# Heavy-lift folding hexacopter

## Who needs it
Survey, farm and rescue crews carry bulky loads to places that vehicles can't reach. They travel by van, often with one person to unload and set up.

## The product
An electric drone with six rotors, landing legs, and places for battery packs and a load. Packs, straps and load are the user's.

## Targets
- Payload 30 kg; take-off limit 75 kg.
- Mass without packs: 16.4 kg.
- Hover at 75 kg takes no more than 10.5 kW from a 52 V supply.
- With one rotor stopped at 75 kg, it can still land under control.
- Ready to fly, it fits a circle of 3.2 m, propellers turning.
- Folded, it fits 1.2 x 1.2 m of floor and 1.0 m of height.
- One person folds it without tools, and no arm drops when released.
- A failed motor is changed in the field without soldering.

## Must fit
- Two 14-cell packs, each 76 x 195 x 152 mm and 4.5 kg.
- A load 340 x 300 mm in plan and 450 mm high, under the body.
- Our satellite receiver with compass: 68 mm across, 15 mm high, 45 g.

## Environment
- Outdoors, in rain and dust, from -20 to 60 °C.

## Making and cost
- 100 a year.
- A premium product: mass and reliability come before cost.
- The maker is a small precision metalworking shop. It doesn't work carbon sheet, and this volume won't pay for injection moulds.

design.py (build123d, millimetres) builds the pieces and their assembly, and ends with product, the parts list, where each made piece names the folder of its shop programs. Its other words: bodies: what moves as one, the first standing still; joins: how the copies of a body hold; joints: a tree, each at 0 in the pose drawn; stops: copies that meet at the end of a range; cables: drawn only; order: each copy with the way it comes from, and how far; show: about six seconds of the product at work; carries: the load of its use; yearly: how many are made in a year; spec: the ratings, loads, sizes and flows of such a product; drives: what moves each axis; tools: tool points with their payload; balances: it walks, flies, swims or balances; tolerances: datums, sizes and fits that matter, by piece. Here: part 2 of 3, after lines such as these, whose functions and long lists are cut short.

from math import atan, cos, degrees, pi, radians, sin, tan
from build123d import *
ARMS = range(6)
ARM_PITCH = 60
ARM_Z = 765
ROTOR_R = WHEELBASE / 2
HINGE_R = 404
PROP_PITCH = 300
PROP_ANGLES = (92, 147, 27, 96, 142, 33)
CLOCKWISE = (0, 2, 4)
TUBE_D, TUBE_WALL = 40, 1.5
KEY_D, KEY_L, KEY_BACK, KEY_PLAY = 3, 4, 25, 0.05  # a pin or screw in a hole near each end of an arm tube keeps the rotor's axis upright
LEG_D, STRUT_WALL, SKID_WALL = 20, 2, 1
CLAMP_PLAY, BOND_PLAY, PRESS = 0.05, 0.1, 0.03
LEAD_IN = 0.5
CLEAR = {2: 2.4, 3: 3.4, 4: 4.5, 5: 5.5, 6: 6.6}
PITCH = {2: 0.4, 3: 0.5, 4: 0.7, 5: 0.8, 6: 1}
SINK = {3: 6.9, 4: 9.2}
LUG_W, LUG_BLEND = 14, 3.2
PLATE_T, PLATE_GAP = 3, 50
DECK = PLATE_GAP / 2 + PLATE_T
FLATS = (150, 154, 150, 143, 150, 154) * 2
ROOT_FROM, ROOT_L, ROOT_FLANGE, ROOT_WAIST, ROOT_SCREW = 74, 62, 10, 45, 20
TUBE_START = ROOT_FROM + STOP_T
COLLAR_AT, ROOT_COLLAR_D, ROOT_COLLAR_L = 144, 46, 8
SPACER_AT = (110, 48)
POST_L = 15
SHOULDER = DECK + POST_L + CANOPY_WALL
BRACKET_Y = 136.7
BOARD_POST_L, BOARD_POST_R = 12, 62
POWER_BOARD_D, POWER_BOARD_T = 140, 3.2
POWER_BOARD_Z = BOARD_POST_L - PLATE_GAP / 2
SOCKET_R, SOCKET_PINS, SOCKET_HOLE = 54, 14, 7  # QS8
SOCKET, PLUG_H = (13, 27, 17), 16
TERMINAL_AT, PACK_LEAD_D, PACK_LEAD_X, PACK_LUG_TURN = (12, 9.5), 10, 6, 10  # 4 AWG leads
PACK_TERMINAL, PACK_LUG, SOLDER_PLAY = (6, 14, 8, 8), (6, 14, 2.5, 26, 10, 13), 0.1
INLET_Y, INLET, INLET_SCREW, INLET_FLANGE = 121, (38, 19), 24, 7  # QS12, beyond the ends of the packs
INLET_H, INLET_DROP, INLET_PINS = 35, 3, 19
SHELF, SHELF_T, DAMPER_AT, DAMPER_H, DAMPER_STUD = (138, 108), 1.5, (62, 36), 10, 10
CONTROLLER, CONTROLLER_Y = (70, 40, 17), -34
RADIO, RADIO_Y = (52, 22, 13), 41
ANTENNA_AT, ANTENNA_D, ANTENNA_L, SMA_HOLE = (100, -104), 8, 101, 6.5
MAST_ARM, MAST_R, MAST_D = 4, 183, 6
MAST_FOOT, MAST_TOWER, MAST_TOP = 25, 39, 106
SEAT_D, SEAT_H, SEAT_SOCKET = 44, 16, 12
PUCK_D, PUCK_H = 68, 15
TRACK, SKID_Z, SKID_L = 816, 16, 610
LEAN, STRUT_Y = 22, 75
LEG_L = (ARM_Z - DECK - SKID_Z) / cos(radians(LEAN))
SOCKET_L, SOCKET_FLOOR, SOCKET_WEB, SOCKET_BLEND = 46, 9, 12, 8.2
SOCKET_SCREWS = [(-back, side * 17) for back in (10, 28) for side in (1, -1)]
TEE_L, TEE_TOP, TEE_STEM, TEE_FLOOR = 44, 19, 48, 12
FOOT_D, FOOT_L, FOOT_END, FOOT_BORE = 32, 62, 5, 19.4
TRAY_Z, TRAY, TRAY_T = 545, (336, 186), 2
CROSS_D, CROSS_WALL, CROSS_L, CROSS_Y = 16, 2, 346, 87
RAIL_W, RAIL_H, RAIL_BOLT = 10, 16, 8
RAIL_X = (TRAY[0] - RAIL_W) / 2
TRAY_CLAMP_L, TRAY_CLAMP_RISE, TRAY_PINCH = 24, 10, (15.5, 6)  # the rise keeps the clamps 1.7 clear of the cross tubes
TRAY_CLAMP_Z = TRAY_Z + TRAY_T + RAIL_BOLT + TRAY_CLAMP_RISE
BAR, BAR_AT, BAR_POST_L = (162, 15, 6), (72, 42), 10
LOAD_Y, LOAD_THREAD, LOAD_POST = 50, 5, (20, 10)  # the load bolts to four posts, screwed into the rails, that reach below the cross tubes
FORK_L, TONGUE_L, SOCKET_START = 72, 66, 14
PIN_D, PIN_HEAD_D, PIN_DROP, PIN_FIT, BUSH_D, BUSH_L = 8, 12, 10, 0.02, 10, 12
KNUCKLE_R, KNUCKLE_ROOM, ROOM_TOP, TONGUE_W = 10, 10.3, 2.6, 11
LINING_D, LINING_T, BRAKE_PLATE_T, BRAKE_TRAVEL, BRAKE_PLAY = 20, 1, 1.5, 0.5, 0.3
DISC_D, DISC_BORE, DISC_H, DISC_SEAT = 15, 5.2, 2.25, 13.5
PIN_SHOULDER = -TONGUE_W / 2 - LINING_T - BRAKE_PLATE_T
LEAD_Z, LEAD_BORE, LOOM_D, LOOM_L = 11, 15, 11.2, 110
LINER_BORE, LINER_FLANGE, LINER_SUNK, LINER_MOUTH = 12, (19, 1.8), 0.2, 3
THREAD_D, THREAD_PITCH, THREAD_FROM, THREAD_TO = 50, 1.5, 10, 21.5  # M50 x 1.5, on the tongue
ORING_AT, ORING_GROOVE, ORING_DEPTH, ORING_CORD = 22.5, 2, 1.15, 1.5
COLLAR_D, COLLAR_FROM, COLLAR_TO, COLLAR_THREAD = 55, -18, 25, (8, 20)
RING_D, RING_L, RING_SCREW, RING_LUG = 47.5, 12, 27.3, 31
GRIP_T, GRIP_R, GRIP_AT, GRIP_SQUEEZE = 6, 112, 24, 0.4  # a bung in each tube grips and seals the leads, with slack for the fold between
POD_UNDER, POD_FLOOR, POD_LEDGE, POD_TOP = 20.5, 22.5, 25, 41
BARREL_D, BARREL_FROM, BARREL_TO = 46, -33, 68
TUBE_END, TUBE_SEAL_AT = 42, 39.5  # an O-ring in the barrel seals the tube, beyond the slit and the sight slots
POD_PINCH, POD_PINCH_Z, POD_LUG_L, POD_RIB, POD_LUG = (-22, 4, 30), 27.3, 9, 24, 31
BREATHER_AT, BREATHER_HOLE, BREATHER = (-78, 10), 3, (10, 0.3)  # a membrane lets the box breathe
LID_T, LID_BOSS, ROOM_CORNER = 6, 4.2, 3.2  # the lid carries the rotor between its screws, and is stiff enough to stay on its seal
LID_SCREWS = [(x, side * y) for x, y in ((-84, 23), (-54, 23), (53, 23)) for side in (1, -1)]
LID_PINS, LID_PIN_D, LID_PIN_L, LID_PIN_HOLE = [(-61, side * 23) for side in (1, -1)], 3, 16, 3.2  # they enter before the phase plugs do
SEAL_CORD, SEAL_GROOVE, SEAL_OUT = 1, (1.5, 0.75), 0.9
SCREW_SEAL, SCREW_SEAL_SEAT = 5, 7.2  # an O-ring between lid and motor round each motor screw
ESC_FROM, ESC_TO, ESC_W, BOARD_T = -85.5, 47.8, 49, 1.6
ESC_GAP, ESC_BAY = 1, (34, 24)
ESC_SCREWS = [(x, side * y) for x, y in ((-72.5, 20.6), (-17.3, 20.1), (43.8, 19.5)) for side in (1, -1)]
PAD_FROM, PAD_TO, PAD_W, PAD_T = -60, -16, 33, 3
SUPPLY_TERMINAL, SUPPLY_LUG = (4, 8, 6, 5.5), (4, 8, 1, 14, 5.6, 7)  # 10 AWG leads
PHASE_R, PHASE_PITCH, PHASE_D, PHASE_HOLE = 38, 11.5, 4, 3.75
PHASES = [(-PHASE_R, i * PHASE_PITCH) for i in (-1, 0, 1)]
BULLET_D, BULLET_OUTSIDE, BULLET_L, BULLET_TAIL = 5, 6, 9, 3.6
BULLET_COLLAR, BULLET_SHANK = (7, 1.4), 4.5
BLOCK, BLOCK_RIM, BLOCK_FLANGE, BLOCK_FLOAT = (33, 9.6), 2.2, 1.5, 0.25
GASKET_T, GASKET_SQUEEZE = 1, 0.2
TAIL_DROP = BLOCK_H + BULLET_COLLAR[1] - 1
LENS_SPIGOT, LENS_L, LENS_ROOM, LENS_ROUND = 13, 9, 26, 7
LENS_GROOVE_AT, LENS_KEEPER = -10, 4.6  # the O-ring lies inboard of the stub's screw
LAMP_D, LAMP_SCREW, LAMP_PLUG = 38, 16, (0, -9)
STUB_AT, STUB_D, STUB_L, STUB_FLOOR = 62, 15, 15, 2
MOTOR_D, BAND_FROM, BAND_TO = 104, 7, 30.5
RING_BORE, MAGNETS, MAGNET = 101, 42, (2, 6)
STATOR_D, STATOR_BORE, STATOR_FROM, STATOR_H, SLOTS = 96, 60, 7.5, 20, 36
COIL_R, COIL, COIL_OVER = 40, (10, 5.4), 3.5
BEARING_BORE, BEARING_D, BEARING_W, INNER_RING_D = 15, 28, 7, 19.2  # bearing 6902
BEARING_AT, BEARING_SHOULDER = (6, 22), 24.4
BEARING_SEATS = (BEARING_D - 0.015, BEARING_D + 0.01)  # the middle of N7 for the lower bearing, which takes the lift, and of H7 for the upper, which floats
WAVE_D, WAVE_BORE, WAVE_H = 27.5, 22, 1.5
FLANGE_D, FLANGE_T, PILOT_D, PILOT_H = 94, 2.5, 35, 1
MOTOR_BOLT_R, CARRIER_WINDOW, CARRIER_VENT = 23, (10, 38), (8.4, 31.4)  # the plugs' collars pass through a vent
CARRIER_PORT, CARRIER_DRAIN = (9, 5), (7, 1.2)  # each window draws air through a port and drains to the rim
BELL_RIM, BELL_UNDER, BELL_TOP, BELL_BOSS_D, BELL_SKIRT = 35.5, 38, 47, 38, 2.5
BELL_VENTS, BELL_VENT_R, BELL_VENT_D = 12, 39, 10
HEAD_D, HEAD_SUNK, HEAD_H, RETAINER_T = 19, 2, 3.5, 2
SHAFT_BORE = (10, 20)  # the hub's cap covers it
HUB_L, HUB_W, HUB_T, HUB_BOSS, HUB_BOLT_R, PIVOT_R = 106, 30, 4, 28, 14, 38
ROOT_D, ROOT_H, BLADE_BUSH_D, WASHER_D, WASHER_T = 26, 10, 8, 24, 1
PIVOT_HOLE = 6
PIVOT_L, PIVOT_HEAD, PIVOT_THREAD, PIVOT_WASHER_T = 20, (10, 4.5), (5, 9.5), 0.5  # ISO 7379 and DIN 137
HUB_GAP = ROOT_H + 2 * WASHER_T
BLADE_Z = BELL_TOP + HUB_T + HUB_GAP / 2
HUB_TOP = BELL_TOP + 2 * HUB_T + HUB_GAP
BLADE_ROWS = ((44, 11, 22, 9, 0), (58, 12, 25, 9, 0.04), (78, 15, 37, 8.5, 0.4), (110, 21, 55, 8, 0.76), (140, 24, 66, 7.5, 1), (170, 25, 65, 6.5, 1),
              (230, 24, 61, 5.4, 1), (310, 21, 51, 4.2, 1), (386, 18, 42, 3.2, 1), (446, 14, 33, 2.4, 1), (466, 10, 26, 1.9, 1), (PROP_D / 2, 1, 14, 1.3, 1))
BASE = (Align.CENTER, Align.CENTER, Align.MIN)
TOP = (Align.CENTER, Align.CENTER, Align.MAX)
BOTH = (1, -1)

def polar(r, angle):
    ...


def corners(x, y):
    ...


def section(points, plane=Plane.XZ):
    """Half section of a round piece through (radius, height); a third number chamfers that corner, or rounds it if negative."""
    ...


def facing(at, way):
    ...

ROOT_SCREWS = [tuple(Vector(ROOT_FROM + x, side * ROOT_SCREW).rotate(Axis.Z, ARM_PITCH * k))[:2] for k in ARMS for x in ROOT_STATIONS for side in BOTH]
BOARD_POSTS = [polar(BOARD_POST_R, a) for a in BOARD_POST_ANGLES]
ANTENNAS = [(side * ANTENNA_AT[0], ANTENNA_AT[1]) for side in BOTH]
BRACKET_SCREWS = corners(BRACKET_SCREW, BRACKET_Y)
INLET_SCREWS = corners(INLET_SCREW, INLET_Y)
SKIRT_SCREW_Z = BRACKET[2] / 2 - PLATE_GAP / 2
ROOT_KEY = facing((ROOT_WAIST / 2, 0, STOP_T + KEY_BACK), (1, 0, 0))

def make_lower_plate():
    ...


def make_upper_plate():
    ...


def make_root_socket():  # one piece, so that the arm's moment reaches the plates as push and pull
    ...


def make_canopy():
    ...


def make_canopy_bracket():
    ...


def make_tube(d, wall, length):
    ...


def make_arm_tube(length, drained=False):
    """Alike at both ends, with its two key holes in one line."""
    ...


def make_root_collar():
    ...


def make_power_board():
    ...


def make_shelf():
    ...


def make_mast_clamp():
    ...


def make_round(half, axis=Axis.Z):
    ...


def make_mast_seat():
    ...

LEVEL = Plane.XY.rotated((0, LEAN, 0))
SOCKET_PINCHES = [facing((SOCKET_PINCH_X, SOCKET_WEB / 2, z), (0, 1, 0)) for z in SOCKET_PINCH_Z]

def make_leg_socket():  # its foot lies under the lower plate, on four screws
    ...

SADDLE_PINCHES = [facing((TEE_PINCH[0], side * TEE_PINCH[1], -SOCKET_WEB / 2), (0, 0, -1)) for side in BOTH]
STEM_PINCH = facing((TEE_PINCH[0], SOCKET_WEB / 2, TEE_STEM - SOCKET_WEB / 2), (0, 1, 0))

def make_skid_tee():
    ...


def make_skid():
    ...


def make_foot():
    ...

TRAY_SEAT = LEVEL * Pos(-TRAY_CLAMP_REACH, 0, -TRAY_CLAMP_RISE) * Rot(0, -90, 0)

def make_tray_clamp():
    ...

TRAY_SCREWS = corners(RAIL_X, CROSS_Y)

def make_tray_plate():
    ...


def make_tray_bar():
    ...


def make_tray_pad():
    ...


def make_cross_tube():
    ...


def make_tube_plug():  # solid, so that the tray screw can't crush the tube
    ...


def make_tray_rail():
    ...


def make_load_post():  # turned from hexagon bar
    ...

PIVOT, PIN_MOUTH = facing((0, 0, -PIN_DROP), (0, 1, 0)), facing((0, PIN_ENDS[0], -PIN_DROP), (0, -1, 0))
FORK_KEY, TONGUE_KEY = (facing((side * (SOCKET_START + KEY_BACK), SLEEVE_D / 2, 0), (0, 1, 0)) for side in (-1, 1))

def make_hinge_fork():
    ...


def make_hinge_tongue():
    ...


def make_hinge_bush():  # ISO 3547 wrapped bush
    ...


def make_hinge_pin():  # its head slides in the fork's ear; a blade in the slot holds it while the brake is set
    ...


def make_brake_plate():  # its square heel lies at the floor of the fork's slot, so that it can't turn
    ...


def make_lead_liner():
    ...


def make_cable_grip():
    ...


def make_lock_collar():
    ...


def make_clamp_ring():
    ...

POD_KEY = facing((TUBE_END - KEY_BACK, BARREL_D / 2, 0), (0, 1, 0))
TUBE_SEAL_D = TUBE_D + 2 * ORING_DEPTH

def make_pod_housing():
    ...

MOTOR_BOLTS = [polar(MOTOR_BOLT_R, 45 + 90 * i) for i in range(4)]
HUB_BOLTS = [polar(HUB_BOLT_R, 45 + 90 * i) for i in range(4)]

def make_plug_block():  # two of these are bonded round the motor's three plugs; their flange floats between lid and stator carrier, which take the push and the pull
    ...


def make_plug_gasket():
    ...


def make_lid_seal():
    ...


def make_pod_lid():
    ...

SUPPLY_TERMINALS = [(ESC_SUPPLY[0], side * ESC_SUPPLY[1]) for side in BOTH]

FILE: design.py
def esc_outline():
    """Notched round the lid's bosses, with a bay where the leads come up."""
    with BuildSketch() as board:
        with Locations(((ESC_FROM + ESC_TO) / 2, 0)):
            Rectangle(ESC_TO - ESC_FROM, ESC_W)
        with Locations(*[(x, y + (10 if y > 0 else -10)) for x, y in LID_SCREWS[:4] + LID_PINS]):
            Rectangle(2 * (LID_BOSS + ESC_GAP), 2 * (LID_BOSS + ESC_GAP) + 20, mode=Mode.SUBTRACT)
        with Locations((ESC_TO, 0)):
            Rectangle(2 * (ESC_TO - ESC_BAY[0]), ESC_BAY[1], mode=Mode.SUBTRACT)
        fillet(board.vertices(), 2)
    return board.sketch


def make_speed_controller():
    with BuildPart() as board:
        extrude(esc_outline(), BOARD_T, dir=(0, 0, 1))
        for places, d in ((ESC_SCREWS, 3.2), (SUPPLY_TERMINALS, SUPPLY_TERMINAL[3] + SOLDER_PLAY), (PHASES, PHASE_HOLE)):
            with Locations(*places):
                Hole(d / 2)
    return board.part


def make_lamp_board():
    with BuildPart() as board:
        Cylinder(LAMP_D / 2, BOARD_T, align=BASE)
        with Locations((LAMP_SCREW, 0), (-LAMP_SCREW, 0)):
            Hole(2.2 / 2)
    return board.part


def lens_section():
    spigot = (TUBE_D - 0.2) / 2
    return section([(0, LENS_L), (BARREL_D / 2, LENS_L, -LENS_ROUND), (BARREL_D / 2, 0), (spigot, 0), (spigot, -LENS_SPIGOT, 0.8), (LENS_ROOM / 2, -LENS_SPIGOT), (LENS_ROOM / 2, LENS_L - 4), (0, LENS_L - 4)])


def make_lens():
    with BuildPart() as lens:
        revolve(lens_section(), Axis.Z)
        with BuildSketch(Plane.XZ):
            with Locations(((TUBE_D - 0.2) / 2, LENS_GROOVE_AT)):
                Rectangle(2 * (ORING_DEPTH - 0.1), ORING_GROOVE)
        revolve(axis=Axis.Z, mode=Mode.SUBTRACT)
        with Locations((LAMP_SCREW, 0, -LENS_SPIGOT), (-LAMP_SCREW, 0, -LENS_SPIGOT)):
            Cylinder(2 / 2, 7, align=BASE, mode=Mode.SUBTRACT)
        with Locations(facing((0, -TUBE_D / 2, STUB_AT - BARREL_TO), (0, -1, 0))):  # the stub's screw keeps the lens in
            Cylinder(4.2 / 2, LENS_KEEPER, align=TOP, mode=Mode.SUBTRACT)
    return lens.part


def stub_section():
    return section([(CLEAR[4] / 2, 0), (STUB_D / 2, 0, 0.3), (STUB_D / 2, -STUB_L, 2), (4, -STUB_L), (4, -STUB_FLOOR), (CLEAR[4] / 2, -STUB_FLOOR)])


def make_nozzle_stub():
    return make_round(stub_section())


# Motor and propeller hub


def carrier_section():  # seats for two bearings 6902, with room for a wave spring under the upper one
    (tight, free), drum, shoulder = (d / 2 for d in BEARING_SEATS), (STATOR_BORE - 0.06) / 2, BEARING_SHOULDER / 2
    low, high, top, neck = BEARING_AT[0] + BEARING_W, BEARING_AT[1] - WAVE_H, BEARING_AT[1] + BEARING_W, BEARING_D / 2 + 3
    return section([(tight, -PILOT_H, LEAD_IN), (PILOT_D / 2, -PILOT_H, 0.3), (PILOT_D / 2, 0), (FLANGE_D / 2, 0, 0.3), (FLANGE_D / 2, FLANGE_T, 0.3), (drum + 2, FLANGE_T), (drum + 2, STATOR_FROM), (drum, STATOR_FROM),
                    (drum, STATOR_FROM + STATOR_H, LEAD_IN), (neck, STATOR_FROM + STATOR_H), (neck, top, 0.3), (free, top, LEAD_IN), (free, high), (shoulder, high), (shoulder, low), (tight, low)])


def arc_slots(r, width, span):
    with BuildSketch() as slots:
        for i in range(4):
            SlotArc(Edge.make_circle(r, start_angle=90 * i - span / 2, end_angle=90 * i + span / 2), width)
    return slots.sketch


def carrier_slots(r, length, width):
    """Four round-ended slots, one at each window; the length is radial."""
    with BuildSketch() as slots:
        with PolarLocations(r, 4):
            SlotOverall(max(length, width), min(length, width), rotation=90 * (width > length))
    return slots.sketch


def carrier_ports():
    return carrier_slots((MOTOR_BOLT_R + PHASE_R - 1) / 2, PHASE_R - 1 - MOTOR_BOLT_R + CARRIER_PORT[0], CARRIER_PORT[0])


def carrier_drains():
    return carrier_slots(FLANGE_D / 2, FLANGE_D - 2 * PHASE_R + CARRIER_DRAIN[0], CARRIER_DRAIN[0])


def make_stator_carrier():
    with BuildPart() as carrier:
        revolve(carrier_section(), Axis.Z)
        extrude(arc_slots(MOTOR_BOLT_R, *CARRIER_WINDOW), BAND_TO, dir=(0, 0, 1), mode=Mode.SUBTRACT)
        extrude(carrier_slots(PHASE_R, *CARRIER_VENT), FLANGE_T, dir=(0, 0, 1), mode=Mode.SUBTRACT)
        extrude(carrier_ports(), CARRIER_PORT[1], dir=(0, 0, 1), mode=Mode.SUBTRACT)
        extrude(carrier_drains(), CARRIER_DRAIN[1], dir=(0, 0, 1), mode=Mode.SUBTRACT)
        with Locations(*MOTOR_BOLTS):
            Cylinder(4 / 2, 12, align=BASE, mode=Mode.SUBTRACT)
    return carrier.part


def make_stator():
    with BuildPart() as stator:
        with BuildSketch():
            Circle(COIL_R - COIL[0] / 2 + 0.5)
            Circle(STATOR_BORE / 2, mode=Mode.SUBTRACT)
            with PolarLocations(STATOR_D / 2 - 2, SLOTS):
                Rectangle(3.8, 6.6)
        extrude(amount=STATOR_H)
        with BuildSketch(Plane.XY.offset(-COIL_OVER)):
            with PolarLocations(COIL_R, SLOTS):
                Rectangle(*COIL)
        extrude(amount=STATOR_H + 2 * COIL_OVER)
        with Locations(*[(x, y, -STATOR_FROM - TAIL_DROP) for x, y in PHASES]):
            Cylinder((PHASE_D - BOND_PLAY) / 2, STATOR_FROM + TAIL_DROP, align=BASE)
    return stator.part


def make_magnet_ring():
    with BuildPart() as ring:
        with BuildSketch():
            Circle(MOTOR_D / 2)
            Circle(RING_BORE / 2, mode=Mode.SUBTRACT)
        extrude(amount=BAND_TO - BAND_FROM)
        with BuildSketch(Plane.XY.offset(STATOR_FROM - BAND_FROM)):
            with PolarLocations(RING_BORE / 2 - MAGNET[0] / 2, MAGNETS):
                Rectangle(*MAGNET)
        extrude(amount=STATOR_H)
    return ring.part


def bell_section(stock=0.0):
    hole, spigot, rim = (BEARING_BORE - PRESS) / 2 - stock, (RING_BORE - 0.06) / 2, MOTOR_D / 2
    boss, seat = BELL_BOSS_D / 2, HEAD_D / 2 + 0.1
    return section([(hole, BELL_UNDER), (boss + 1, BELL_UNDER), (rim - 3, BELL_RIM - 0.5), (rim - 3, BAND_TO - BELL_SKIRT), (spigot, BAND_TO - BELL_SKIRT, LEAD_IN), (spigot, BAND_TO), (rim, BAND_TO), (rim, BELL_RIM + 0.5),
                    (rim - 4, BELL_RIM + 2.5), (boss + 3, BELL_UNDER + 2.5), (boss, BELL_UNDER + 5), (boss, BELL_TOP, LEAD_IN), (seat, BELL_TOP), (seat, BELL_TOP - HEAD_SUNK), (hole, BELL_TOP - HEAD_SUNK, LEAD_IN)])


BELL_VENT_CENTRES = [polar(BELL_VENT_R, 360 * i / BELL_VENTS) for i in range(BELL_VENTS)]


def make_motor_bell():
    with BuildPart() as bell:
        revolve(bell_section(), Axis.Z)
        with Locations(*BELL_VENT_CENTRES):
            Hole(BELL_VENT_D / 2)
        with Locations(*HUB_BOLTS):
            Hole(4 / 2)
    return bell.part


SHAFT_FROM, SHAFT_NECK = BEARING_AT[0] + 0.3, BELL_TOP - HEAD_SUNK


def shaft_section(stock=0.0):
    r, top = BEARING_BORE / 2 + stock, SHAFT_NECK + HEAD_H
    return section([(0, SHAFT_FROM), (r, SHAFT_FROM, LEAD_IN), (r, SHAFT_NECK), (HEAD_D / 2, SHAFT_NECK), (HEAD_D / 2, top, LEAD_IN), (0, top)])


def make_motor_shaft():
    with BuildPart() as shaft:
        revolve(shaft_section(), Axis.Z)
        with Locations((0, 0, SHAFT_FROM)):
            Cylinder(5 / 2, 14, align=BASE, mode=Mode.SUBTRACT)
        with Locations((0, 0, SHAFT_NECK + HEAD_H)):
            Hole(SHAFT_BORE[0] / 2, SHAFT_BORE[1])
    return shaft.part


def sleeve_section(d, hole, length):
    return section([(hole / 2, 0), (d / 2, 0, 0.2), (d / 2, length, 0.2), (hole / 2, length, 0.2)])


BEARING_SPACER = (INNER_RING_D - 0.4, BEARING_BORE + 0.1, BEARING_AT[1] - BEARING_AT[0] - BEARING_W)
RETAINER = (INNER_RING_D - 0.4, CLEAR[5], RETAINER_T)
BLADE_BUSH = (BLADE_BUSH_D - 0.1, PIVOT_HOLE, HUB_GAP - 0.4)  # short, so that the blade's nut sets the friction


def make_bearing_spacer():
    return make_round(sleeve_section(*BEARING_SPACER))


def make_shaft_retainer():
    return make_round(sleeve_section(*RETAINER))


def make_blade_bush():
    return make_round(sleeve_section(*BLADE_BUSH))


def hub_outline():
    with BuildSketch() as plate:
        SlotOverall(HUB_L, HUB_W)
    return plate.sketch


def hub_boss():
    with BuildSketch() as boss:
        RectangleRounded(HUB_BOSS, HUB_BOSS, 4)
    return boss.sketch


PIVOTS = [(side * PIVOT_R, 0) for side in BOTH]


def make_hub_base():
    with BuildPart() as hub:
        extrude(hub_outline(), HUB_T)
        extrude(hub_boss(), HUB_T + HUB_GAP)
        for places, d in (([(0, 0)], HEAD_D + CLAMP_PLAY), (HUB_BOLTS, CLEAR[4]), (PIVOTS, PIVOT_HOLE)):
            with Locations(*places):
                Hole(d / 2)
    return hub.part


def make_hub_cap():
    with BuildPart() as cap:
        extrude(hub_outline(), HUB_T)
        for places, d in ((HUB_BOLTS, CLEAR[4]), (PIVOTS, PIVOT_HOLE)):
            with Locations(*places):
                Hole(d / 2)
    return cap.part


def aerofoil(r, lead, chord, thick, share, hand):
    """A cambered section across the blade, set at its helix angle; near the root it fills out to an oval."""
    angle = share * degrees(atan(PROP_PITCH / (2 * pi * r)))
    sides = []
    for side in BOTH:
        points = []
        for i in range(9):
            u = (1 - cos(pi * i / 8)) / 2
            fullness = sin(pi * i / 8) * (1 + share * (0.35 - u))
            point = Vector(r - PIVOT_R, lead - chord * u, side * thick / 2 * fullness + share * 0.16 * chord * u * (1 - u)).rotate(Axis.X, angle)
            points.append((point.X, hand * point.Y, point.Z))
        sides.append(Edge.make_spline(points, parameters=list(range(9))))
    return Face(Wire(sides))


def make_blade(hand):
    """Hand 1 turns anticlockwise, seen from above."""
    with BuildPart() as blade:
        loft([aerofoil(*row, hand) for row in BLADE_ROWS])
        Cylinder(ROOT_D / 2, ROOT_H)
        Hole(BLADE_BUSH_D / 2)
    return blade.part


# Bought parts


def make_screw(d, length, head):
    """ISO 4762 "cap", ISO 7380 "button" or ISO 10642 "sunk"."""
    if head == "cap":
        wide, high, key = {2: 3.8, 3: 5.5, 4: 7, 5: 8.5}[d], d, {2: 1.5, 3: 2.5, 4: 3, 5: 4}[d]
        top = [(d / 2, 0), (wide / 2, 0), (wide / 2, high, d / 10), (0, high)]
    elif head == "button":
        wide, high, key = 1.9 * d, 0.55 * d, {3: 2, 4: 2.5, 5: 3, 6: 4}[d]
        top = [(d / 2, 0), (wide / 2, 0), (wide / 2, 0.15 * high), (0.4 * wide, 0.62 * high), (0.22 * wide, high), (0, high)]
    else:
        wide, high, key = 2.24 * d, 0, {3: 2, 4: 2.5}[d]
        top = [(d / 2, (d - wide) / 2), (wide / 2, 0), (0, 0)]
    with BuildPart() as screw:
        revolve(section([(0, -length), (d / 2, -length, 0.12 * d), *top]), Axis.Z)
        with BuildSketch(Plane.XY.offset(high)):
            RegularPolygon(key / 2, 6, major_radius=False)
        extrude(amount=-0.42 * d, mode=Mode.SUBTRACT)
    return screw.part


def make_blade_bolt():  # ISO 7379: only its ground shoulder lies in the hub's plates
    (head, high), (d, length), r = PIVOT_HEAD, PIVOT_THREAD, (PIVOT_HOLE - 0.04) / 2
    with BuildPart() as bolt:
        revolve(section([(0, -PIVOT_L - length), (d / 2, -PIVOT_L - length, LEAD_IN), (d / 2, -PIVOT_L), (r, -PIVOT_L, 0.3), (r, 0), (head / 2, 0), (head / 2, high, LEAD_IN), (0, high)]), Axis.Z)
        with BuildSketch(Plane.XY.offset(high)):
            RegularPolygon(3 / 2, 6, major_radius=False)
        extrude(amount=-2.5, mode=Mode.SUBTRACT)
    return bolt.part


def make_terminal(d, across, high, spigot, board):
    """A tapped solder terminal, with its spigot flush in the board."""
    return make_round(section([(d / 2, -board), (spigot / 2, -board), (spigot / 2, 0), (across / 2, 0), (across / 2, high, 0.3), (d / 2, high)]))


def make_lug(d, wide, thick, reach, barrel, long):
    """A crimped ring lug; its lead leaves along X."""
    with BuildPart() as lug:
        with BuildSketch():
            Circle(wide / 2)
            Rectangle(reach - long + 1, 0.8 * barrel, align=(Align.MIN, Align.CENTER))
            Circle(CLEAR[d] / 2, mode=Mode.SUBTRACT)
        extrude(amount=thick)
        with Locations(facing((reach, 0, barrel / 2 + 0.1), (1, 0, 0))):
            Cylinder(barrel / 2, long, align=TOP)
    return lug.part


def make_nut(d):
    """ISO 10511, with its nylon insert."""
    flats, high, whole = {3: (5.5, 2.4, 4), 5: (8, 4.7, 6.2)}[d]
    with BuildPart() as nut:
        with BuildSketch():
            RegularPolygon(flats / 2, 6, major_radius=False)
        extrude(amount=high)
        Cylinder(0.47 * flats, whole, align=BASE)
        Hole(d / 2)
    return nut.part


def make_post(length, stud=0, d=3):
    with BuildPart() as post:
        with BuildSketch():
            RegularPolygon({3: 5.5, 5: 8}[d] / 2, 6, major_radius=False)
        extrude(amount=length)
        with Locations((0, 0, length)):
            Cylinder(d / 2, 8 if stud else length, align=TOP, mode=Mode.SUBTRACT)
        if stud:
            Cylinder(d / 2, stud, align=TOP)
    return post.part


def make_damper():
    with BuildPart() as damper:
        revolve(section([(0, -DAMPER_STUD), (1.5, -DAMPER_STUD), (1.5, 0), (5, 0), (5, 1.5), (4, DAMPER_H / 2), (5, DAMPER_H - 1.5), (5, DAMPER_H), (1.5, DAMPER_H), (1.5, DAMPER_H - 5.5), (0, DAMPER_H - 5.5)]), Axis.Z)
    return damper.part


def make_oring(hole, cord=ORING_CORD):
    with BuildPart() as ring:
        Torus((hole + cord) / 2, cord / 2)
    return ring.part


def make_rod(d, length, edge=LEAD_IN):
    return make_round(section([(0, 0), (d / 2, 0, edge), (d / 2, length, edge), (0, length)]))


def make_case(length, width, height, corner=2.0):
    with BuildPart() as case:
        with BuildSketch():
            RectangleRounded(length, width, corner)
        extrude(amount=height)
    return case.part


def make_arm_socket():  # QS8
    with BuildPart() as socket:
        add(make_case(*SOCKET))
        add(Pos(0, 0, 3) * make_case(SOCKET[0] - 2, SOCKET[1] - 2, SOCKET[2], 1), mode=Mode.SUBTRACT)
    return socket.part


def make_arm_plug():  # QS8
    with BuildPart() as plug:
        add(make_case(*SOCKET[:2], PLUG_H))
        add(Pos(0, 0, 3.5 - SOCKET[2]) * make_case(SOCKET[0] - 2 + PRESS, SOCKET[1] - 2 + PRESS, SOCKET[2], 1))
    return plug.part


def make_pack_inlet():  # QS12
    mouth = -PLATE_T - INLET_DROP
    with BuildPart() as inlet:
        with BuildSketch():
            SlotOverall(2 * INLET_SCREW + 8, INLET[1] + 2)
        extrude(amount=INLET_FLANGE)
        with BuildSketch(Plane.XY.offset(mouth)):
            SlotOverall(*INLET)
        extrude(amount=INLET_H - mouth)
        with Locations(*[(side * INLET_PINS / 2, 0, mouth) for side in BOTH]):
            Cylinder(12 / 2, 18, align=BASE, mode=Mode.SUBTRACT)
        with Locations((INLET_SCREW, 0), (-INLET_SCREW, 0)):
            Hole(3 / 2)
    return inlet.part


def make_antenna():
    r = ANTENNA_D / 2
    return make_round(section([(0, -ANTENNA_L), (r - 0.5, -ANTENNA_L, -2), (r, -24), (r + 0.5, -22), (r + 0.5, 0), (6.35 / 2, 0), (6.35 / 2, 9), (0, 9)]))


def make_antenna_nut():
    with BuildPart() as nut:
        with BuildSketch():
            RegularPolygon(4, 6, major_radius=False)
            Circle(6.35 / 2, mode=Mode.SUBTRACT)
        extrude(amount=2.5)
    return nut.part


def make_puck():
    return make_round(section([(0, 0), (PUCK_D / 2, 0, 3), (PUCK_D / 2, PUCK_H - 2, -6), (PUCK_D / 4, PUCK_H), (0, PUCK_H)]))


def make_phase_socket():  # 5 mm bullet
    r, outside, tail = BULLET_D / 2, BULLET_OUTSIDE / 2, BULLET_TAIL / 2
    return make_round(section([(0, -BOARD_T), (tail, -BOARD_T), (tail, 0), (outside, 0), (outside, BULLET_L), (r, BULLET_L, 0.2), (r, 1), (0, 1)]))


def make_phase_plug():  # 5 mm bullet, soldered to its tail while the stator is still loose; its collar bears on the plug block, and its cup ends deep in it
    r, outside, (collar, thick) = (BULLET_D + PRESS) / 2, BULLET_OUTSIDE / 2, BULLET_COLLAR
    cup = thick + BULLET_SHANK
    return make_round(section([(0, 1.5 - BULLET_L), (r, 1.5 - BULLET_L, 1), (r, 0), (collar / 2, 0), (collar / 2, thick), (outside, thick), (outside, cup), (PHASE_D / 2, cup), (PHASE_D / 2, 1), (0, 1)]))


# Places

CENTRE = Pos(0, 0, ARM_Z)
OUTWARD = Rot(0, 90, 0)
UPRIGHT = Location(Plane.YZ)
UNDER = Rot(180, 0, 0)
ARM = [CENTRE * Rot(0, 0, ARM_PITCH * k) for k in ARMS]
ROOT = [a * Pos(ROOT_FROM, 0, 0) * UPRIGHT for a in ARM]
HINGE = [a * Pos(HINGE_R, 0, 0) for a in ARM]
POD = [a * Pos(ROTOR_R, 0, 0) for a in ARM]
LENS = [p * Pos(BARREL_TO, 0, 0) * UPRIGHT for p in POD]
MOTOR = [p * Pos(0, 0, POD_TOP + LID_T) for p in POD]
ROTOR = [m * Rot(0, 0, PROP_ANGLES[k] - ARM_PITCH * k) for k, m in enumerate(MOTOR)]
BLADE = [r * Rot(0, 0, turn) * Pos(PIVOT_R, 0, BLADE_Z) for r in ROTOR for turn in (0, 180)]
RING = [h * Pos(x, 0, 0) * UPRIGHT for h in HINGE for x in (-FORK_L, TONGUE_L - RING_L)]
MAST_CLAMP = ARM[MAST_ARM] * Pos(MAST_R - RING_L / 2, 0, 0) * UPRIGHT
MAST = ARM[MAST_ARM] * Pos(MAST_R, 0, 0)
SIDE = [Rot(0, 0, turn) for turn in (0, 180)]
SKID = [s * Pos(TRACK / 2, 0, SKID_Z) for s in SIDE]
LEG = [s * Pos(0, y, 0) * Rot(0, -LEAN, 0) for s in SKID for y in (STRUT_Y, -STRUT_Y)]
LEG_SOCKET = [leg * Pos(0, 0, LEG_L) for leg in LEG]
TRAY_CLAMP = [leg * Pos(0, 0, (TRAY_CLAMP_Z - SKID_Z) / cos(radians(LEAN))) for leg in LEG]
FOOT = [s * Rot(side * 90, 0, 0) * Pos(0, 0, -SKID_L / 2 - FOOT_END) for s in SKID for side in BOTH]
RING_SCREW_SEAT = Location(facing((LUG_W / 2, -RING_SCREW, RING_L / 2), (1, 0, 0)))
INNER_TUBE_L = HINGE_R - SOCKET_START - TUBE_START
OUTER_TUBE_L = ROTOR_R + TUBE_END - HINGE_R - SOCKET_START
STRUT_L = LEG_L - SOCKET_FLOOR - TEE_FLOOR
SHELF_Z = DECK + DAMPER_H
SOCKET_Z = POWER_BOARD_Z + POWER_BOARD_T
TRAY_TOP = TRAY_Z + TRAY_T
BAR_TOP = TRAY_TOP + BAR_POST_L + BAR[2]
ESC_TOP = POD_LEDGE + BOARD_T
KEY_SEAT = Pos(0, 0, -KEY_L - 0.1)
PACK_LUGS = [Pos(x, y, SOCKET_Z + PACK_TERMINAL[2]) * Rot(0, 0, (90 + PACK_LUG_TURN * x / abs(x)) * y / abs(y)) for x, y in corners(*TERMINAL_AT)]


def placed(frames, *offsets):
    return [frame * offset for frame in frames for offset in offsets]


def at(points, z, turn=Rot()):
    return [Pos(x, y, z) * turn for x, y in points]


if __name__ == "__main__":
    root_socket, clamp_ring, root_collar = make_root_socket(), make_clamp_ring(), make_root_collar()
    fork, tongue, bush, collar = make_hinge_fork(), make_hinge_tongue(), make_hinge_bush(), make_lock_collar()
    housing, lid, controller, lamp, lens, stub = make_pod_housing(), make_pod_lid(), make_speed_controller(), make_lamp_board(), make_lens(), make_nozzle_stub()
    carrier, stator, magnet_ring, bell, shaft = make_stator_carrier(), make_stator(), make_magnet_ring(), make_motor_bell(), make_motor_shaft()
    spacer, retainer, blade_bush = make_bearing_spacer(), make_shaft_retainer(), make_blade_bush()
    hub_base, hub_cap, blade_cw, blade_ccw = make_hub_base(), make_hub_cap(), make_blade(-1), make_blade(1)
    leg_socket, tee, foot, tray_clamp = make_leg_socket(), make_skid_tee(), make_foot(), make_tray_clamp()
    cross_tube, tray_rail, tray_bar, bracket = make_cross_tube(), make_tray_rail(), make_tray_bar(), make_canopy_bracket()
    cable_grip, tube_plug, phase_socket, phase_plug = make_cable_grip(), make_tube_plug(), make_phase_socket(), make_phase_plug()
    inner_tube, outer_tube = make_arm_tube(INNER_TUBE_L), make_arm_tube(OUTER_TUBE_L, drained=True)
    strut, skid = make_tube(LEG_D, STRUT_WALL, STRUT_L), make_skid()
    inner_race, outer_race = make_tube(INNER_RING_D, (INNER_RING_D - BEARING_BORE) / 2, BEARING_W), make_tube(BEARING_D, (BEARING_D - INNER_RING_D) / 2 - 0.1, BEARING_W)
    pin, lid_pin, tube_pin = make_hinge_pin(), make_rod(LID_PIN_D, LID_PIN_L, 0.3), make_round(sleeve_section(KEY_D + PRESS, KEY_D - 1.2, KEY_L))
    washer, lining = make_tube(WASHER_D, (WASHER_D - BLADE_BUSH_D) / 2, WASHER_T), make_tube(LINING_D, (LINING_D - BUSH_D - BOND_PLAY) / 2, LINING_T)
    brake_plate, disc_spring, liner, breather = make_brake_plate(), make_tube(DISC_D, (DISC_D - DISC_BORE) / 2, DISC_H), make_lead_liner(), make_rod(*BREATHER, 0.1)
    tube_ring, screw_ring = make_oring(TUBE_SEAL_D - 2 * ORING_CORD), make_oring(SCREW_SEAL, SEAL_CORD)
    wave_spring, wave_washer = make_tube(WAVE_D, (WAVE_D - WAVE_BORE) / 2, WAVE_H), make_tube(12, (12 - 6.4) / 2, PIVOT_WASHER_T)
    plug_block, plug_gasket, lid_seal, tray_pad, blade_bolt = make_plug_block(), make_plug_gasket(), make_lid_seal(), make_tray_pad(), make_blade_bolt()
    pack_terminal, supply_terminal = make_terminal(*PACK_TERMINAL, POWER_BOARD_T), make_terminal(*SUPPLY_TERMINAL, BOARD_T)
    pack_lug, supply_lug = make_lug(*PACK_LUG), make_lug(*SUPPLY_LUG)
    collar_ring, lens_ring = make_oring(THREAD_D - 2 * ORING_DEPTH), make_oring(TUBE_D - 2 * ORING_DEPTH)
    pad = make_case(PAD_TO - PAD_FROM, PAD_W, PAD_T)
    socket, plug, inlet, antenna, antenna_nut, damper = make_arm_socket(), make_arm_plug(), make_pack_inlet(), make_antenna(), make_antenna_nut(), make_damper()
    short_post, tray_post, long_post, stud_post = make_post(BOARD_POST_L), make_post(BAR_POST_L), make_post(PLATE_GAP), make_post(POST_L, 8)
    load_post = make_load_post()
    m2x6, m3x12, m3x14, m4x10 = (make_screw(*size, "cap") for size in ((2, 6), (3, 12), (3, 14), (4, 10)))

    m3x6, m3x8, m3x10, m4x6, m4x20, m4x30, m5x10, m5x12, m6x10 = (make_screw(*size, "button") for size in ((3, 6), (3, 8), (3, 10), (4, 6), (4, 20), (4, 30), (5, 10), (5, 12), (6, 10)))
    sunk_m3x10, m4x14, button_m3x12, nut3, nut5 = make_screw(3, 10, "sunk"), make_screw(4, 14, "sunk"), make_screw(3, 12, "button"), make_nut(3), make_nut(5)
    assembly = Compound(children=[
        CENTRE * Pos(0, 0, -DECK) * make_lower_plate(),  # Lower plate-1
        CENTRE * Pos(0, 0, DECK - PLATE_T) * make_upper_plate(),  # Upper plate-1
        *[p * root_socket for p in ROOT],  # Root socket
        *[CENTRE * p * m5x12 for p in at(ROOT_SCREWS, -DECK, UNDER) + at(ROOT_SCREWS, DECK)],  # Root screw
        *[CENTRE * p * long_post for p in at(corners(*SPACER_AT), -PLATE_GAP / 2)],  # Plate spacer
        *[CENTRE * p * stud_post for p in at(corners(*SPACER_AT), DECK)],  # Canopy post
        *[CENTRE * Pos(0, side * BRACKET_Y, SKIRT_SCREW_Z) * bracket for side in BOTH],  # Canopy bracket
        *[CENTRE * p * m3x8 for p in at(BOARD_POSTS + corners(*SPACER_AT) + BRACKET_SCREWS, -DECK, UNDER)],  # Belly screw
        CENTRE * make_canopy(),  # Canopy-1
        *[CENTRE * p * m3x8 for p in at(corners(*SPACER_AT), SHOULDER) + [Location(facing((0, side * (FLATS[3] - 0.1), SKIRT_SCREW_Z), (0, side, 0))) for side in BOTH]],  # Canopy screw
        *[CENTRE * p * short_post for p in at(BOARD_POSTS, -PLATE_GAP / 2)],  # Board post
        CENTRE * Pos(0, 0, POWER_BOARD_Z) * make_power_board(),  # Power board-1
        *[CENTRE * p * m3x8 for p in at(BOARD_POSTS, SOCKET_Z)],  # Power board screw
        *[CENTRE * p * pack_terminal for p in at(corners(*TERMINAL_AT), SOCKET_Z)],  # Pack terminal
        *[CENTRE * p * pack_lug for p in PACK_LUGS],  # Pack lug
        *[CENTRE * p * m6x10 for p in placed(PACK_LUGS, Pos(0, 0, PACK_LUG[2]))],  # Pack terminal screw
        *[p * socket for p in placed(ARM, Pos(SOCKET_R, 0, SOCKET_Z))],  # Arm socket
        *[p * plug for p in placed(ARM, Pos(SOCKET_R, 0, SOCKET_Z + SOCKET[2]))],  # Arm plug
        *[CENTRE * Pos(0, side * INLET_Y, -PLATE_GAP / 2) * inlet for side in BOTH],  # Pack inlet
        *[CENTRE * p * m3x10 for p in at(INLET_SCREWS, -DECK, UNDER)],  # Inlet screw
        *[CENTRE * p * damper for p in at(corners(*DAMPER_AT), DECK)],  # Damper
        *[CENTRE * p * nut3 for p in at(corners(*DAMPER_AT), DECK - PLATE_T, UNDER)],  # Damper nut
        CENTRE * Pos(0, 0, SHELF_Z) * make_shelf(),  # Avionics shelf-1
        *[CENTRE * p * m3x6 for p in at(corners(*DAMPER_AT), SHELF_Z + SHELF_T)],  # Shelf screw
        CENTRE * Pos(0, CONTROLLER_Y, SHELF_Z + SHELF_T) * make_case(*CONTROLLER, 4),  # Flight controller-1
        CENTRE * Pos(0, RADIO_Y, SHELF_Z + SHELF_T) * make_case(*RADIO),  # Radio-1
        *[CENTRE * p * antenna for p in at(ANTENNAS, -DECK)],  # Antenna
        *[CENTRE * p * antenna_nut for p in at(ANTENNAS, PLATE_T - DECK)],  # Antenna nut
        MAST_CLAMP * make_mast_clamp(),  # Mast clamp-1
        MAST_CLAMP * RING_SCREW_SEAT * m3x14,  # Mast screw-1
        MAST * Pos(0, 0, MAST_FOOT) * make_tube(MAST_D, 1, MAST_TOP - SEAT_H + SEAT_SOCKET - MAST_FOOT),  # Mast-1
        MAST * Pos(0, 0, MAST_TOP - SEAT_H) * make_mast_seat(),  # Mast seat-1
        MAST * Pos(0, 0, MAST_TOP) * make_puck(),  # Satellite receiver-1
        *[p * leg_socket for p in LEG_SOCKET],  # Leg socket
        *[p * m5x12 for p in placed(LEG_SOCKET, *[LEVEL * Pos(x, y, PLATE_T) for x, y in SOCKET_SCREWS])],  # Leg screw
        *[p * m3x12 for p in placed(LEG_SOCKET, *map(Location, SOCKET_PINCHES))],  # Leg pinch screw
        *[p * strut for p in placed(LEG, Pos(0, 0, TEE_FLOOR))],  # Leg strut
        *[p * tee for p in LEG],  # Skid tee
        *[p * m3x12 for p in placed(LEG, *map(Location, (*SADDLE_PINCHES, STEM_PINCH)))],  # Tee screw
        *[p * skid for p in placed(SKID, Rot(90, 0, 0) * Pos(0, 0, -SKID_L / 2))],  # Skid
        *[p * foot for p in FOOT],  # Foot
        *[p * tray_clamp for p in TRAY_CLAMP],  # Tray clamp
        *[p * m3x12 for p in placed(TRAY_CLAMP, *[Location(facing((TRAY_PINCH[0], SOCKET_WEB / 2, side * TRAY_PINCH[1]), (0, 1, 0))) for side in BOTH])],  # Tray pinch screw
        *[p * tray_rail for p in placed(SIDE, Pos(RAIL_X, 0, TRAY_TOP))],  # Tray rail
        *[p * m4x20 for p in placed(TRAY_CLAMP, TRAY_SEAT * Pos(0, 0, RAIL_W))],  # Rail screw
        Pos(0, 0, TRAY_Z) * make_tray_plate(),  # Tray plate-1
        *[Pos(0, side * CROSS_Y, TRAY_Z - CROSS_D / 2) * cross_tube for side in BOTH],  # Cross tube
        *[Pos(end * CROSS_L / 2, side * CROSS_Y, TRAY_Z - CROSS_D / 2) * Rot(0, end * 90, 0) * tube_plug for end in BOTH for side in BOTH],  # Tube plug
        *[p * m4x30 for p in at(TRAY_SCREWS, TRAY_Z - CROSS_D, UNDER)],  # Tray screw
        *[p * load_post for p in at(corners(RAIL_X, LOAD_Y), TRAY_Z, UNDER)],  # Load post
        *[p * tray_post for p in at(corners(*BAR_AT), TRAY_TOP)],  # Tray post
        *[Pos(0, side * BAR_AT[1], BAR_TOP - BAR[2]) * tray_bar for side in BOTH],  # Tray bar
        *[Pos(0, side * BAR_AT[1], BAR_TOP) * tray_pad for side in BOTH],  # Tray pad
        *[p * m3x6 for p in at(corners(*BAR_AT), TRAY_Z, UNDER)],  # Tray post screw
        *[p * sunk_m3x10 for p in at(corners(*BAR_AT), BAR_TOP - (SINK[3] - 2.24 * 3) / 2)],  # Tray bar screw
        *[p * inner_tube for p in placed(ARM, Pos(TUBE_START, 0, 0) * OUTWARD)],  # Inner arm tube
        *[p * root_collar for p in placed(ARM, Pos(COLLAR_AT, 0, 0) * OUTWARD)],  # Root collar
        *[p * fork for p in HINGE],  # Hinge fork
        *[p * tongue for p in HINGE],  # Hinge tongue
        *[p * bush for p in placed(HINGE, Location(PIVOT.offset(-BUSH_L / 2)))],  # Hinge bush
        *[p * lining for p in placed(HINGE, *[Location(PIVOT.offset(y)) for y in (TONGUE_W / 2, -TONGUE_W / 2 - LINING_T)])],  # Hinge friction washer
        *[p * brake_plate for p in placed(HINGE, Pos(0, PIN_SHOULDER, -PIN_DROP) * Rot(-90, 0, 0))],  # Brake plate
        *[p * pin for p in placed(HINGE, Location(PIVOT))],  # Hinge pin
        *[p * disc_spring for p in placed(HINGE, Location(PIVOT.offset(DISC_SEAT)))],  # Brake disc spring
        *[p * m5x10 for p in placed(HINGE, Location(PIVOT.offset(DISC_SEAT + DISC_H)))],  # Brake screw with thread lock
        *[p * liner for p in placed(HINGE, *[Location(facing((-side * LINER_SUNK, 0, LEAD_Z), (side, 0, 0))) for side in BOTH])],  # Lead liner
        *[p * collar for p in HINGE],  # Lock collar
        *[p * collar_ring for p in placed(HINGE, Pos(ORING_AT, 0, 0) * OUTWARD)],  # Collar O-ring
        *[p * clamp_ring for p in RING],  # Clamp ring
        *[p * m3x14 for p in placed(RING, RING_SCREW_SEAT)],  # Ring screw
        *[p * outer_tube for p in placed(HINGE, Pos(SOCKET_START, 0, 0) * OUTWARD)],  # Outer arm tube
        *[p * KEY_SEAT * tube_pin for r, h in zip(ROOT, HINGE) for p in (r * Location(ROOT_KEY), h * Location(FORK_KEY), h * Location(TONGUE_KEY))],  # Tube pin
        *[p * cable_grip for p in placed(ARM, *[Pos(r, 0, 0) * UPRIGHT for r in (GRIP_R, ROTOR_R + GRIP_AT)])],  # Cable grip
        *[p * housing for p in POD],  # Pod housing
        *[p * tube_ring for p in placed(POD, Pos(TUBE_SEAL_AT, 0, 0) * OUTWARD)],  # Tube O-ring
        *[p * breather for p in placed(POD, Pos(*BREATHER_AT, POD_FLOOR))],  # Vent membrane
        *[p * m3x14 for p in placed(POD, *[Location(facing((x, LUG_W / 2, -POD_PINCH_Z), (0, 1, 0))) for x in POD_PINCH])],  # Pod pinch screw
        *[p * m3x6 for p in placed(POD, Location(POD_KEY))],  # Pod key screw
        *[p * pad for p in placed(POD, Pos((PAD_FROM + PAD_TO) / 2, 0, POD_FLOOR))],  # Thermal pad
        *[p * controller for p in placed(POD, Pos(0, 0, POD_LEDGE))],  # Speed controller
        *[p * m3x6 for p in placed(POD, *at(ESC_SCREWS, ESC_TOP))],  # Controller screw
        *[p * supply_terminal for p in placed(POD, *at(SUPPLY_TERMINALS, ESC_TOP))],  # Supply terminal
        *[p * supply_lug for p in placed(POD, *at(SUPPLY_TERMINALS, ESC_TOP + SUPPLY_TERMINAL[2]))],  # Supply lug
        *[p * m4x6 for p in placed(POD, *at(SUPPLY_TERMINALS, ESC_TOP + SUPPLY_TERMINAL[2] + SUPPLY_LUG[2]))],  # Supply terminal screw
        *[p * phase_socket for p in placed(POD, *at(PHASES, ESC_TOP))],  # Phase socket
        *[p * phase_plug for p in placed(POD, *at(PHASES, ESC_TOP + BULLET_L))],  # Phase plug
        *[p * lid for p in placed(POD, Pos(0, 0, POD_TOP))],  # Pod lid
        *[p * lid_pin for p in placed(MOTOR, *at(LID_PINS, -LID_PIN_L))],  # Lid pin
        *[p * lid_seal for p in placed(POD, Pos(0, 0, POD_TOP + SEAL_GROOVE[1] - SEAL_CORD / 2))],  # Lid O-ring
        *[p * plug_block for p in placed(MOTOR, *[Pos(-PHASE_R, 0, 0) * turn for turn in SIDE])],  # Plug block
        *[p * plug_gasket for p in placed(MOTOR, Pos(-PHASE_R, 0, -BLOCK_FLANGE - GASKET_T))],  # Plug gasket
        *[p * button_m3x12 for p in placed(MOTOR, *at(LID_SCREWS, 0))],  # Lid screw
        *[p * lens for p in LENS],  # Lens
        *[p * lens_ring for p in placed(LENS, Pos(0, 0, LENS_GROOVE_AT))],  # Lens O-ring
        *[p * lamp for p in placed(LENS, Pos(0, 0, -LENS_SPIGOT - BOARD_T))],  # Lamp board
        *[p * m2x6 for p in placed(LENS, *at([(LAMP_SCREW, 0), (-LAMP_SCREW, 0)], -LENS_SPIGOT - BOARD_T, UNDER))],  # Lamp screw
        *[p * stub for p in placed(POD, Pos(STUB_AT, 0, -POD_RIB))],  # Nozzle stub
        *[p * m4x10 for p in placed(POD, Pos(STUB_AT, 0, -POD_RIB - STUB_FLOOR) * UNDER)],  # Stub screw
        *[p * carrier for p in MOTOR],  # Stator carrier
        *[p * m4x14 for p in placed(MOTOR, *at(MOTOR_BOLTS, 0.12 - LID_T, UNDER))],  # Motor screw
        *[p * screw_ring for p in placed(MOTOR, *at(MOTOR_BOLTS, SEAL_CORD / 2 - SEAL_GROOVE[1]))],  # Motor screw O-ring
        *[p * stator for p in placed(MOTOR, Pos(0, 0, STATOR_FROM))],  # Motor stator
        *[p * outer_race for p in placed(MOTOR, *[Pos(0, 0, z) for z in BEARING_AT])],  # Bearing outer ring
        *[p * inner_race for p in placed(MOTOR, *[Pos(0, 0, z) for z in BEARING_AT])],  # Bearing inner ring
        *[p * wave_spring for p in placed(MOTOR, Pos(0, 0, BEARING_AT[1] - WAVE_H))],  # Bearing wave spring
        *[p * spacer for p in placed(ROTOR, *[Pos(0, 0, z + BEARING_W) for z in BEARING_AT])],  # Bearing spacer
        *[p * shaft for p in ROTOR],  # Motor shaft
        *[p * retainer for p in placed(ROTOR, Pos(0, 0, BEARING_AT[0] - RETAINER_T))],  # Shaft retainer
        *[p * m5x12 for p in placed(ROTOR, Pos(0, 0, BEARING_AT[0] - RETAINER_T) * UNDER)],  # Shaft screw with thread lock
        *[p * bell for p in ROTOR],  # Motor bell
        *[p * magnet_ring for p in placed(ROTOR, Pos(0, 0, BAND_FROM))],  # Motor rotor ring
        *[p * hub_base for p in placed(ROTOR, Pos(0, 0, BELL_TOP))],  # Hub base
        *[p * hub_cap for p in placed(ROTOR, Pos(0, 0, HUB_TOP - HUB_T))],  # Hub cap
        *[p * m4x30 for p in placed(ROTOR, *at(HUB_BOLTS, HUB_TOP))],  # Hub screw
        *[p * blade_bush for p in placed(BLADE, Pos(0, 0, -HUB_GAP / 2))],  # Blade bush
        *[p * washer for p in placed(BLADE, Pos(0, 0, -HUB_GAP / 2), Pos(0, 0, ROOT_H / 2))],  # Friction washer
        *[p * wave_washer for p in placed(BLADE, Pos(0, 0, HUB_TOP - BLADE_Z))],  # Blade wave washer
        *[p * blade_bolt for p in placed(BLADE, Pos(0, 0, HUB_TOP + PIVOT_WASHER_T - BLADE_Z))],  # Blade bolt
        *[p * nut5 for p in placed(BLADE, Pos(0, 0, BELL_TOP - BLADE_Z) * UNDER)],  # Blade nut
        *[p * blade_cw for i, p in enumerate(BLADE) if i // 2 in CLOCKWISE],  # Propeller blade CW
        *[p * blade_ccw for i, p in enumerate(BLADE) if i // 2 not in CLOCKWISE],  # Propeller blade CCW
    ])


# The product


def copies(name, k, each=1):
    """The names of arm k's copies of a piece."""
    return [f"{name}-{k * each + i + 1}" for i in range(each)]


def every(name, count):
    return copies(name, 0, count)


def one(name, k):
    return f"{name}-{k + 1}"


def spot(frame, *point):
    return [round(v, 3) for v in (frame * Pos(*point)).position]


def way(frame, *direction):
    return [round(v, 6) for v in ((frame * Pos(*direction)).position - frame.position).normalized()]


def blades(k):
    hand = "CW" if k in CLOCKWISE else "CCW"
    return copies(f"Propeller blade {hand}", k // 2, 2)


def made(name, material, finish, **more):
    return {name: {"folder": name.lower().replace(" ", "_"), "material": material, "finish": finish, **more}}


def bought(name, what, finish=None, material=None, grams=None, **more):
    given = {"finish": finish, "material": material, "grams": grams, **more}
    return {name: {"bought": what, **{key: value for key, value in given.items() if value}}}


def thread(male, d, start, end, pitch=None):
    return {"male": male, "d": d, "pitch": pitch or PITCH[d], "from": start, "to": end}


def carbon_tube(name, d, length, wall=TUBE_WALL, note=""):
    return bought(name, f"roll-wrapped carbon fibre tube {d} x {d - 2 * wall:g}, {length:.4g} long{note}", CARBON, "carbon fibre", round(pi * (d - wall) * wall * length * 1.55e-3))


def post(name, length, finish, grams, stud=0):
    threads = [thread(False, 3, [0, 0, length], [0, 0, length - 8 if stud else 0])] + [thread(True, 3, [0, 0, 0], [0, 0, -stud])] * bool(stud)
    return bought(name, f"aluminium hexagon standoff M3 x {length}" + ", male-female" * bool(stud), finish, AL, grams, threads=threads)


def terminal(name, sizes, board, amps, grams):
    d, _, high, _ = sizes
    return bought(name, f"M{d} solder terminal, tinned brass, {amps} A", BRIGHT, "brass C360", grams, threads=[thread(False, d, [0, 0, high], [0, 0, -board])])


AL, HARD_AL, LAMINATE = "aluminium 6061-T6", "aluminium 7075-T6", "phenolic laminate"
CARBON, BLACK, SILVER, RUBBER, BRIGHT = "#26262a plastic", "#232327 anodised", "aluminium", "black rubber", "zinc steel"
MOTOR_SET = "frameless brushless outrunner motor 9620, 100 rpm/V, 52 V 5200 W, 36 slots 42 poles, class H, sensorless"
BLADE_NAME = "folding propeller blade 37.4 x 11.8 inch, carbon-filled nylon, "
# Screws that go into metal are set with medium thread lock, except those that touch the canopy or a lens, which it would craze.
STANDARD = {
    "Root screw": "ISO7380 M5x12", "Belly screw": "ISO7380 M3x8", "Inlet screw": "ISO7380 M3x10", "Canopy screw": "ISO7380 M3x8", "Power board screw": "ISO7380 M3x8", "Damper nut": "ISO10511 M3",
    "Shelf screw": "ISO7380 M3x6", "Mast screw": "ISO4762 M3x14", "Leg screw": "ISO7380 M5x12", "Leg pinch screw": "ISO4762 M3x12", "Tee screw": "ISO4762 M3x12", "Tray pinch screw": "ISO4762 M3x12",
    "Rail screw": "ISO7380 M4x20", "Tray screw": "ISO7380 M4x30", "Tray post screw": "ISO7380 M3x6", "Tray bar screw": "ISO10642 M3x10", "Ring screw": "ISO4762 M3x14",
    "Pod pinch screw": "ISO4762 M3x14", "Controller screw": "ISO7380 M3x6", "Lid screw": "ISO7380 M3x12", "Lamp screw": "ISO4762 M2x6", "Stub screw": "ISO4762 M4x10", "Motor screw": "ISO10642 M4x14",
    "Shaft screw with thread lock": "ISO7380 M5x12", "Hub screw": "ISO7380 M4x30", "Blade wave washer": "DIN137 M6", "Blade nut": "ISO7040 M5", "Bearing outer ring": "BEARING 6902", "Bearing inner ring": "BEARING 6902",
    "Collar O-ring": "ORING 47x1.5", "Lens O-ring": "ORING 37x1.5", "Tube O-ring": "ORING 39.5x1.5", "Motor screw O-ring": "ORING 5x1", "Brake screw with thread lock": "ISO7380 M5x10",
    "Pod key screw": "ISO7380 M3x6", "Lid pin": "ISO2338 3x16", "Pack terminal screw": "ISO7380 M6x10", "Supply terminal screw": "ISO7380 M4x6"}
PLATED = ("Hub screw", "Lid screw", "Pod key screw", "Ring screw", "Tray pinch screw", "Tray bar screw", "Pack terminal screw", "Supply terminal screw")

pieces = {
    **made("Lower plate", HARD_AL, BLACK), **made("Upper plate", HARD_AL, BLACK), **made("Root socket", AL, BLACK), **made("Root collar", "rubber EPDM", RUBBER),
    **made("Canopy", "ASA", "#4cc4d4 paint"), **made("Canopy bracket", AL, BLACK), **made("Avionics shelf", LAMINATE, CARBON), **made("Power board", "FR4", "black plastic"),
    **made("Mast clamp", AL, BLACK), **made("Mast seat", AL, BLACK), **made("Leg socket", AL, BLACK), **made("Skid tee", AL, BLACK), **made("Foot", "rubber EPDM", RUBBER),
    **made("Tray clamp", AL, BLACK), **made("Tray rail", AL, BLACK, threads=[thread(False, d, [0, y, 0], [0, y, RAIL_H]) for d, reach in ((4, CROSS_Y), (LOAD_THREAD, LOAD_Y)) for y in (reach, -reach)]), **made("Cross tube", AL, BLACK), **made("Tray plate", HARD_AL, "#38383c anodised"), **made("Tray bar", AL, BLACK),
    **made("Tube plug", AL, BLACK), **made("Tray pad", "rubber EPDM", RUBBER), **made("Plug block", LAMINATE, "brown plastic"), **made("Plug gasket", "rubber EPDM", RUBBER),
    **made("Hinge fork", HARD_AL, BLACK), **made("Hinge tongue", HARD_AL, BLACK, threads=[thread(True, THREAD_D, [THREAD_FROM, 0, 0], [THREAD_TO, 0, 0], THREAD_PITCH)]),
    **made("Lock collar", AL, BLACK, threads=[thread(False, THREAD_D, *[[x, 0, 0] for x in COLLAR_THREAD], THREAD_PITCH)]), **made("Clamp ring", AL, BLACK), **made("Cable grip", "rubber EPDM", RUBBER),
    **made("Hinge pin", "stainless steel 420", "stainless steel"), **made("Brake plate", "stainless steel 304", "stainless steel"), **made("Lead liner", "PA6", "black plastic"),
    **made("Pod housing", AL, SILVER), **made("Pod lid", AL, SILVER), **made("Speed controller", "FR4", "green plastic"), **made("Lamp board", "FR4", "white plastic"),
    **made("Lens", "PC", "white plastic"), **made("Nozzle stub", "acetal (POM)", "white plastic"), **made("Stator carrier", AL, SILVER), **made("Motor bell", AL, SILVER),
    **made("Motor shaft", "stainless steel 303", "stainless steel"), **made("Bearing spacer", HARD_AL, SILVER), **made("Shaft retainer", "stainless steel 303", "stainless steel"),
    **made("Hub base", HARD_AL, SILVER), **made("Hub cap", HARD_AL, SILVER), **made("Blade bush", "stainless steel 303", "stainless steel"),
    **carbon_tube("Inner arm tube", TUBE_D, INNER_TUBE_L, note=", cut and drilled"), **carbon_tube("Outer arm tube", TUBE_D, OUTER_TUBE_L, note=", cut and drilled"),
    **carbon_tube("Leg strut", LEG_D, STRUT_L, STRUT_WALL), **made("Skid", AL, BLACK),
    **carbon_tube("Mast", MAST_D, MAST_TOP - SEAT_H + SEAT_SOCKET - MAST_FOOT, 1),
    **bought("Motor stator", MOTOR_SET, "copper", "electrical steel M270-35A", 445), **bought("Motor rotor ring", MOTOR_SET, "#141418 paint", "mild steel S235", 164),
    **bought("Propeller blade CW", BLADE_NAME + "clockwise", "#242426 plastic", "PA6-GF30", 95), **bought("Propeller blade CCW", BLADE_NAME + "anticlockwise", "#242426 plastic", "PA6-GF30", 95),
    **bought("Friction washer", "PTFE washer 8 x 24 x 1", "white plastic", "PTFE", 1), **bought("Thermal pad", "soft self-adhesive silicone thermal pad 3 mm, Shore 00 15, 6 W/mK", "grey rubber", "silicone", 12),
    **bought("Hinge bush", "PTFE-lined steel plain bearing 8 x 10 x 12, ISO 3547", "zinc steel", "steel DC01", 2.5),
    **bought("Brake disc spring", "three nested stainless disc springs 15 x 5.2 x 0.7, EN 16983, free height 2.65, 2400 N at 2.25", "stainless steel", "stainless spring steel 301", 2.5),
    **bought("Vent membrane", "pressure vent 10 mm, IP67, ePTFE membrane on a self-adhesive polyester carrier", "white plastic", "PET", 0.05),
    **bought("Hinge friction washer", "organic friction lining washer 10 x 20 x 1, friction 0.4", "brown plastic", LAMINATE, 0.4), **bought("Tube pin", "stainless spring pin 3 x 4, ISO 8752", "stainless steel", "stainless spring steel 301", 0.15),
    **bought("Lid O-ring", "silicone O-ring 123 x 1, 50 Shore A", "red rubber", "silicone", 0.4),
    **bought("Bearing wave spring", "wave spring washer 22 x 27.5 x 0.3 for bearing 6902, free height 2.8, 60 N at 1.5", "stainless steel", "stainless spring steel 301", 0.5),
    **bought("Blade bolt", "shoulder screw ISO 7379 6 x 20 M5, class 12.9, zinc flake", BRIGHT, "alloy steel 42CrMo4", 8.3, threads=[thread(True, PIVOT_THREAD[0], [0, 0, -PIVOT_L], [0, 0, -PIVOT_L - PIVOT_THREAD[1]])]),
    **terminal("Pack terminal", PACK_TERMINAL, POWER_BOARD_T, 300, 9), **bought("Pack lug", "tubular crimp lug 25 mm2, M6, tinned copper, sleeved", BRIGHT, "copper", 9),
    **terminal("Supply terminal", SUPPLY_TERMINAL, BOARD_T, 100, 1.7), **bought("Supply lug", "crimp ring lug DIN 46234 4-6, tinned copper, sleeved", BRIGHT, "copper", 1.4),
    **bought("Phase socket", "5 mm bullet socket with solder tail, gold plated, 120 A", "brass", "brass C360", 1), **bought("Phase plug", "5 mm bullet plug with solder cup, gold plated, 120 A", "brass", "brass C360", 1.9),
    **post("Plate spacer", PLATE_GAP, BLACK, 3), **post("Canopy post", POST_L, BLACK, 1, 8), **post("Board post", BOARD_POST_L, BLACK, 0.7), **post("Tray post", BAR_POST_L, SILVER, 0.6),
    **made("Load post", "stainless steel 303", "stainless steel", threads=[thread(True, LOAD_THREAD, [0, 0, 0], [0, 0, -LOAD_POST[1]])]),
    **bought("Arm socket", "QS8 board socket, keyed, 500 V 110 A, 180 A at peak", "black plastic", "PA6", 14), **bought("Arm plug", "QS8 plug with angled cap, keyed, 500 V 110 A, 180 A at peak", "black plastic", "PA6", 17),
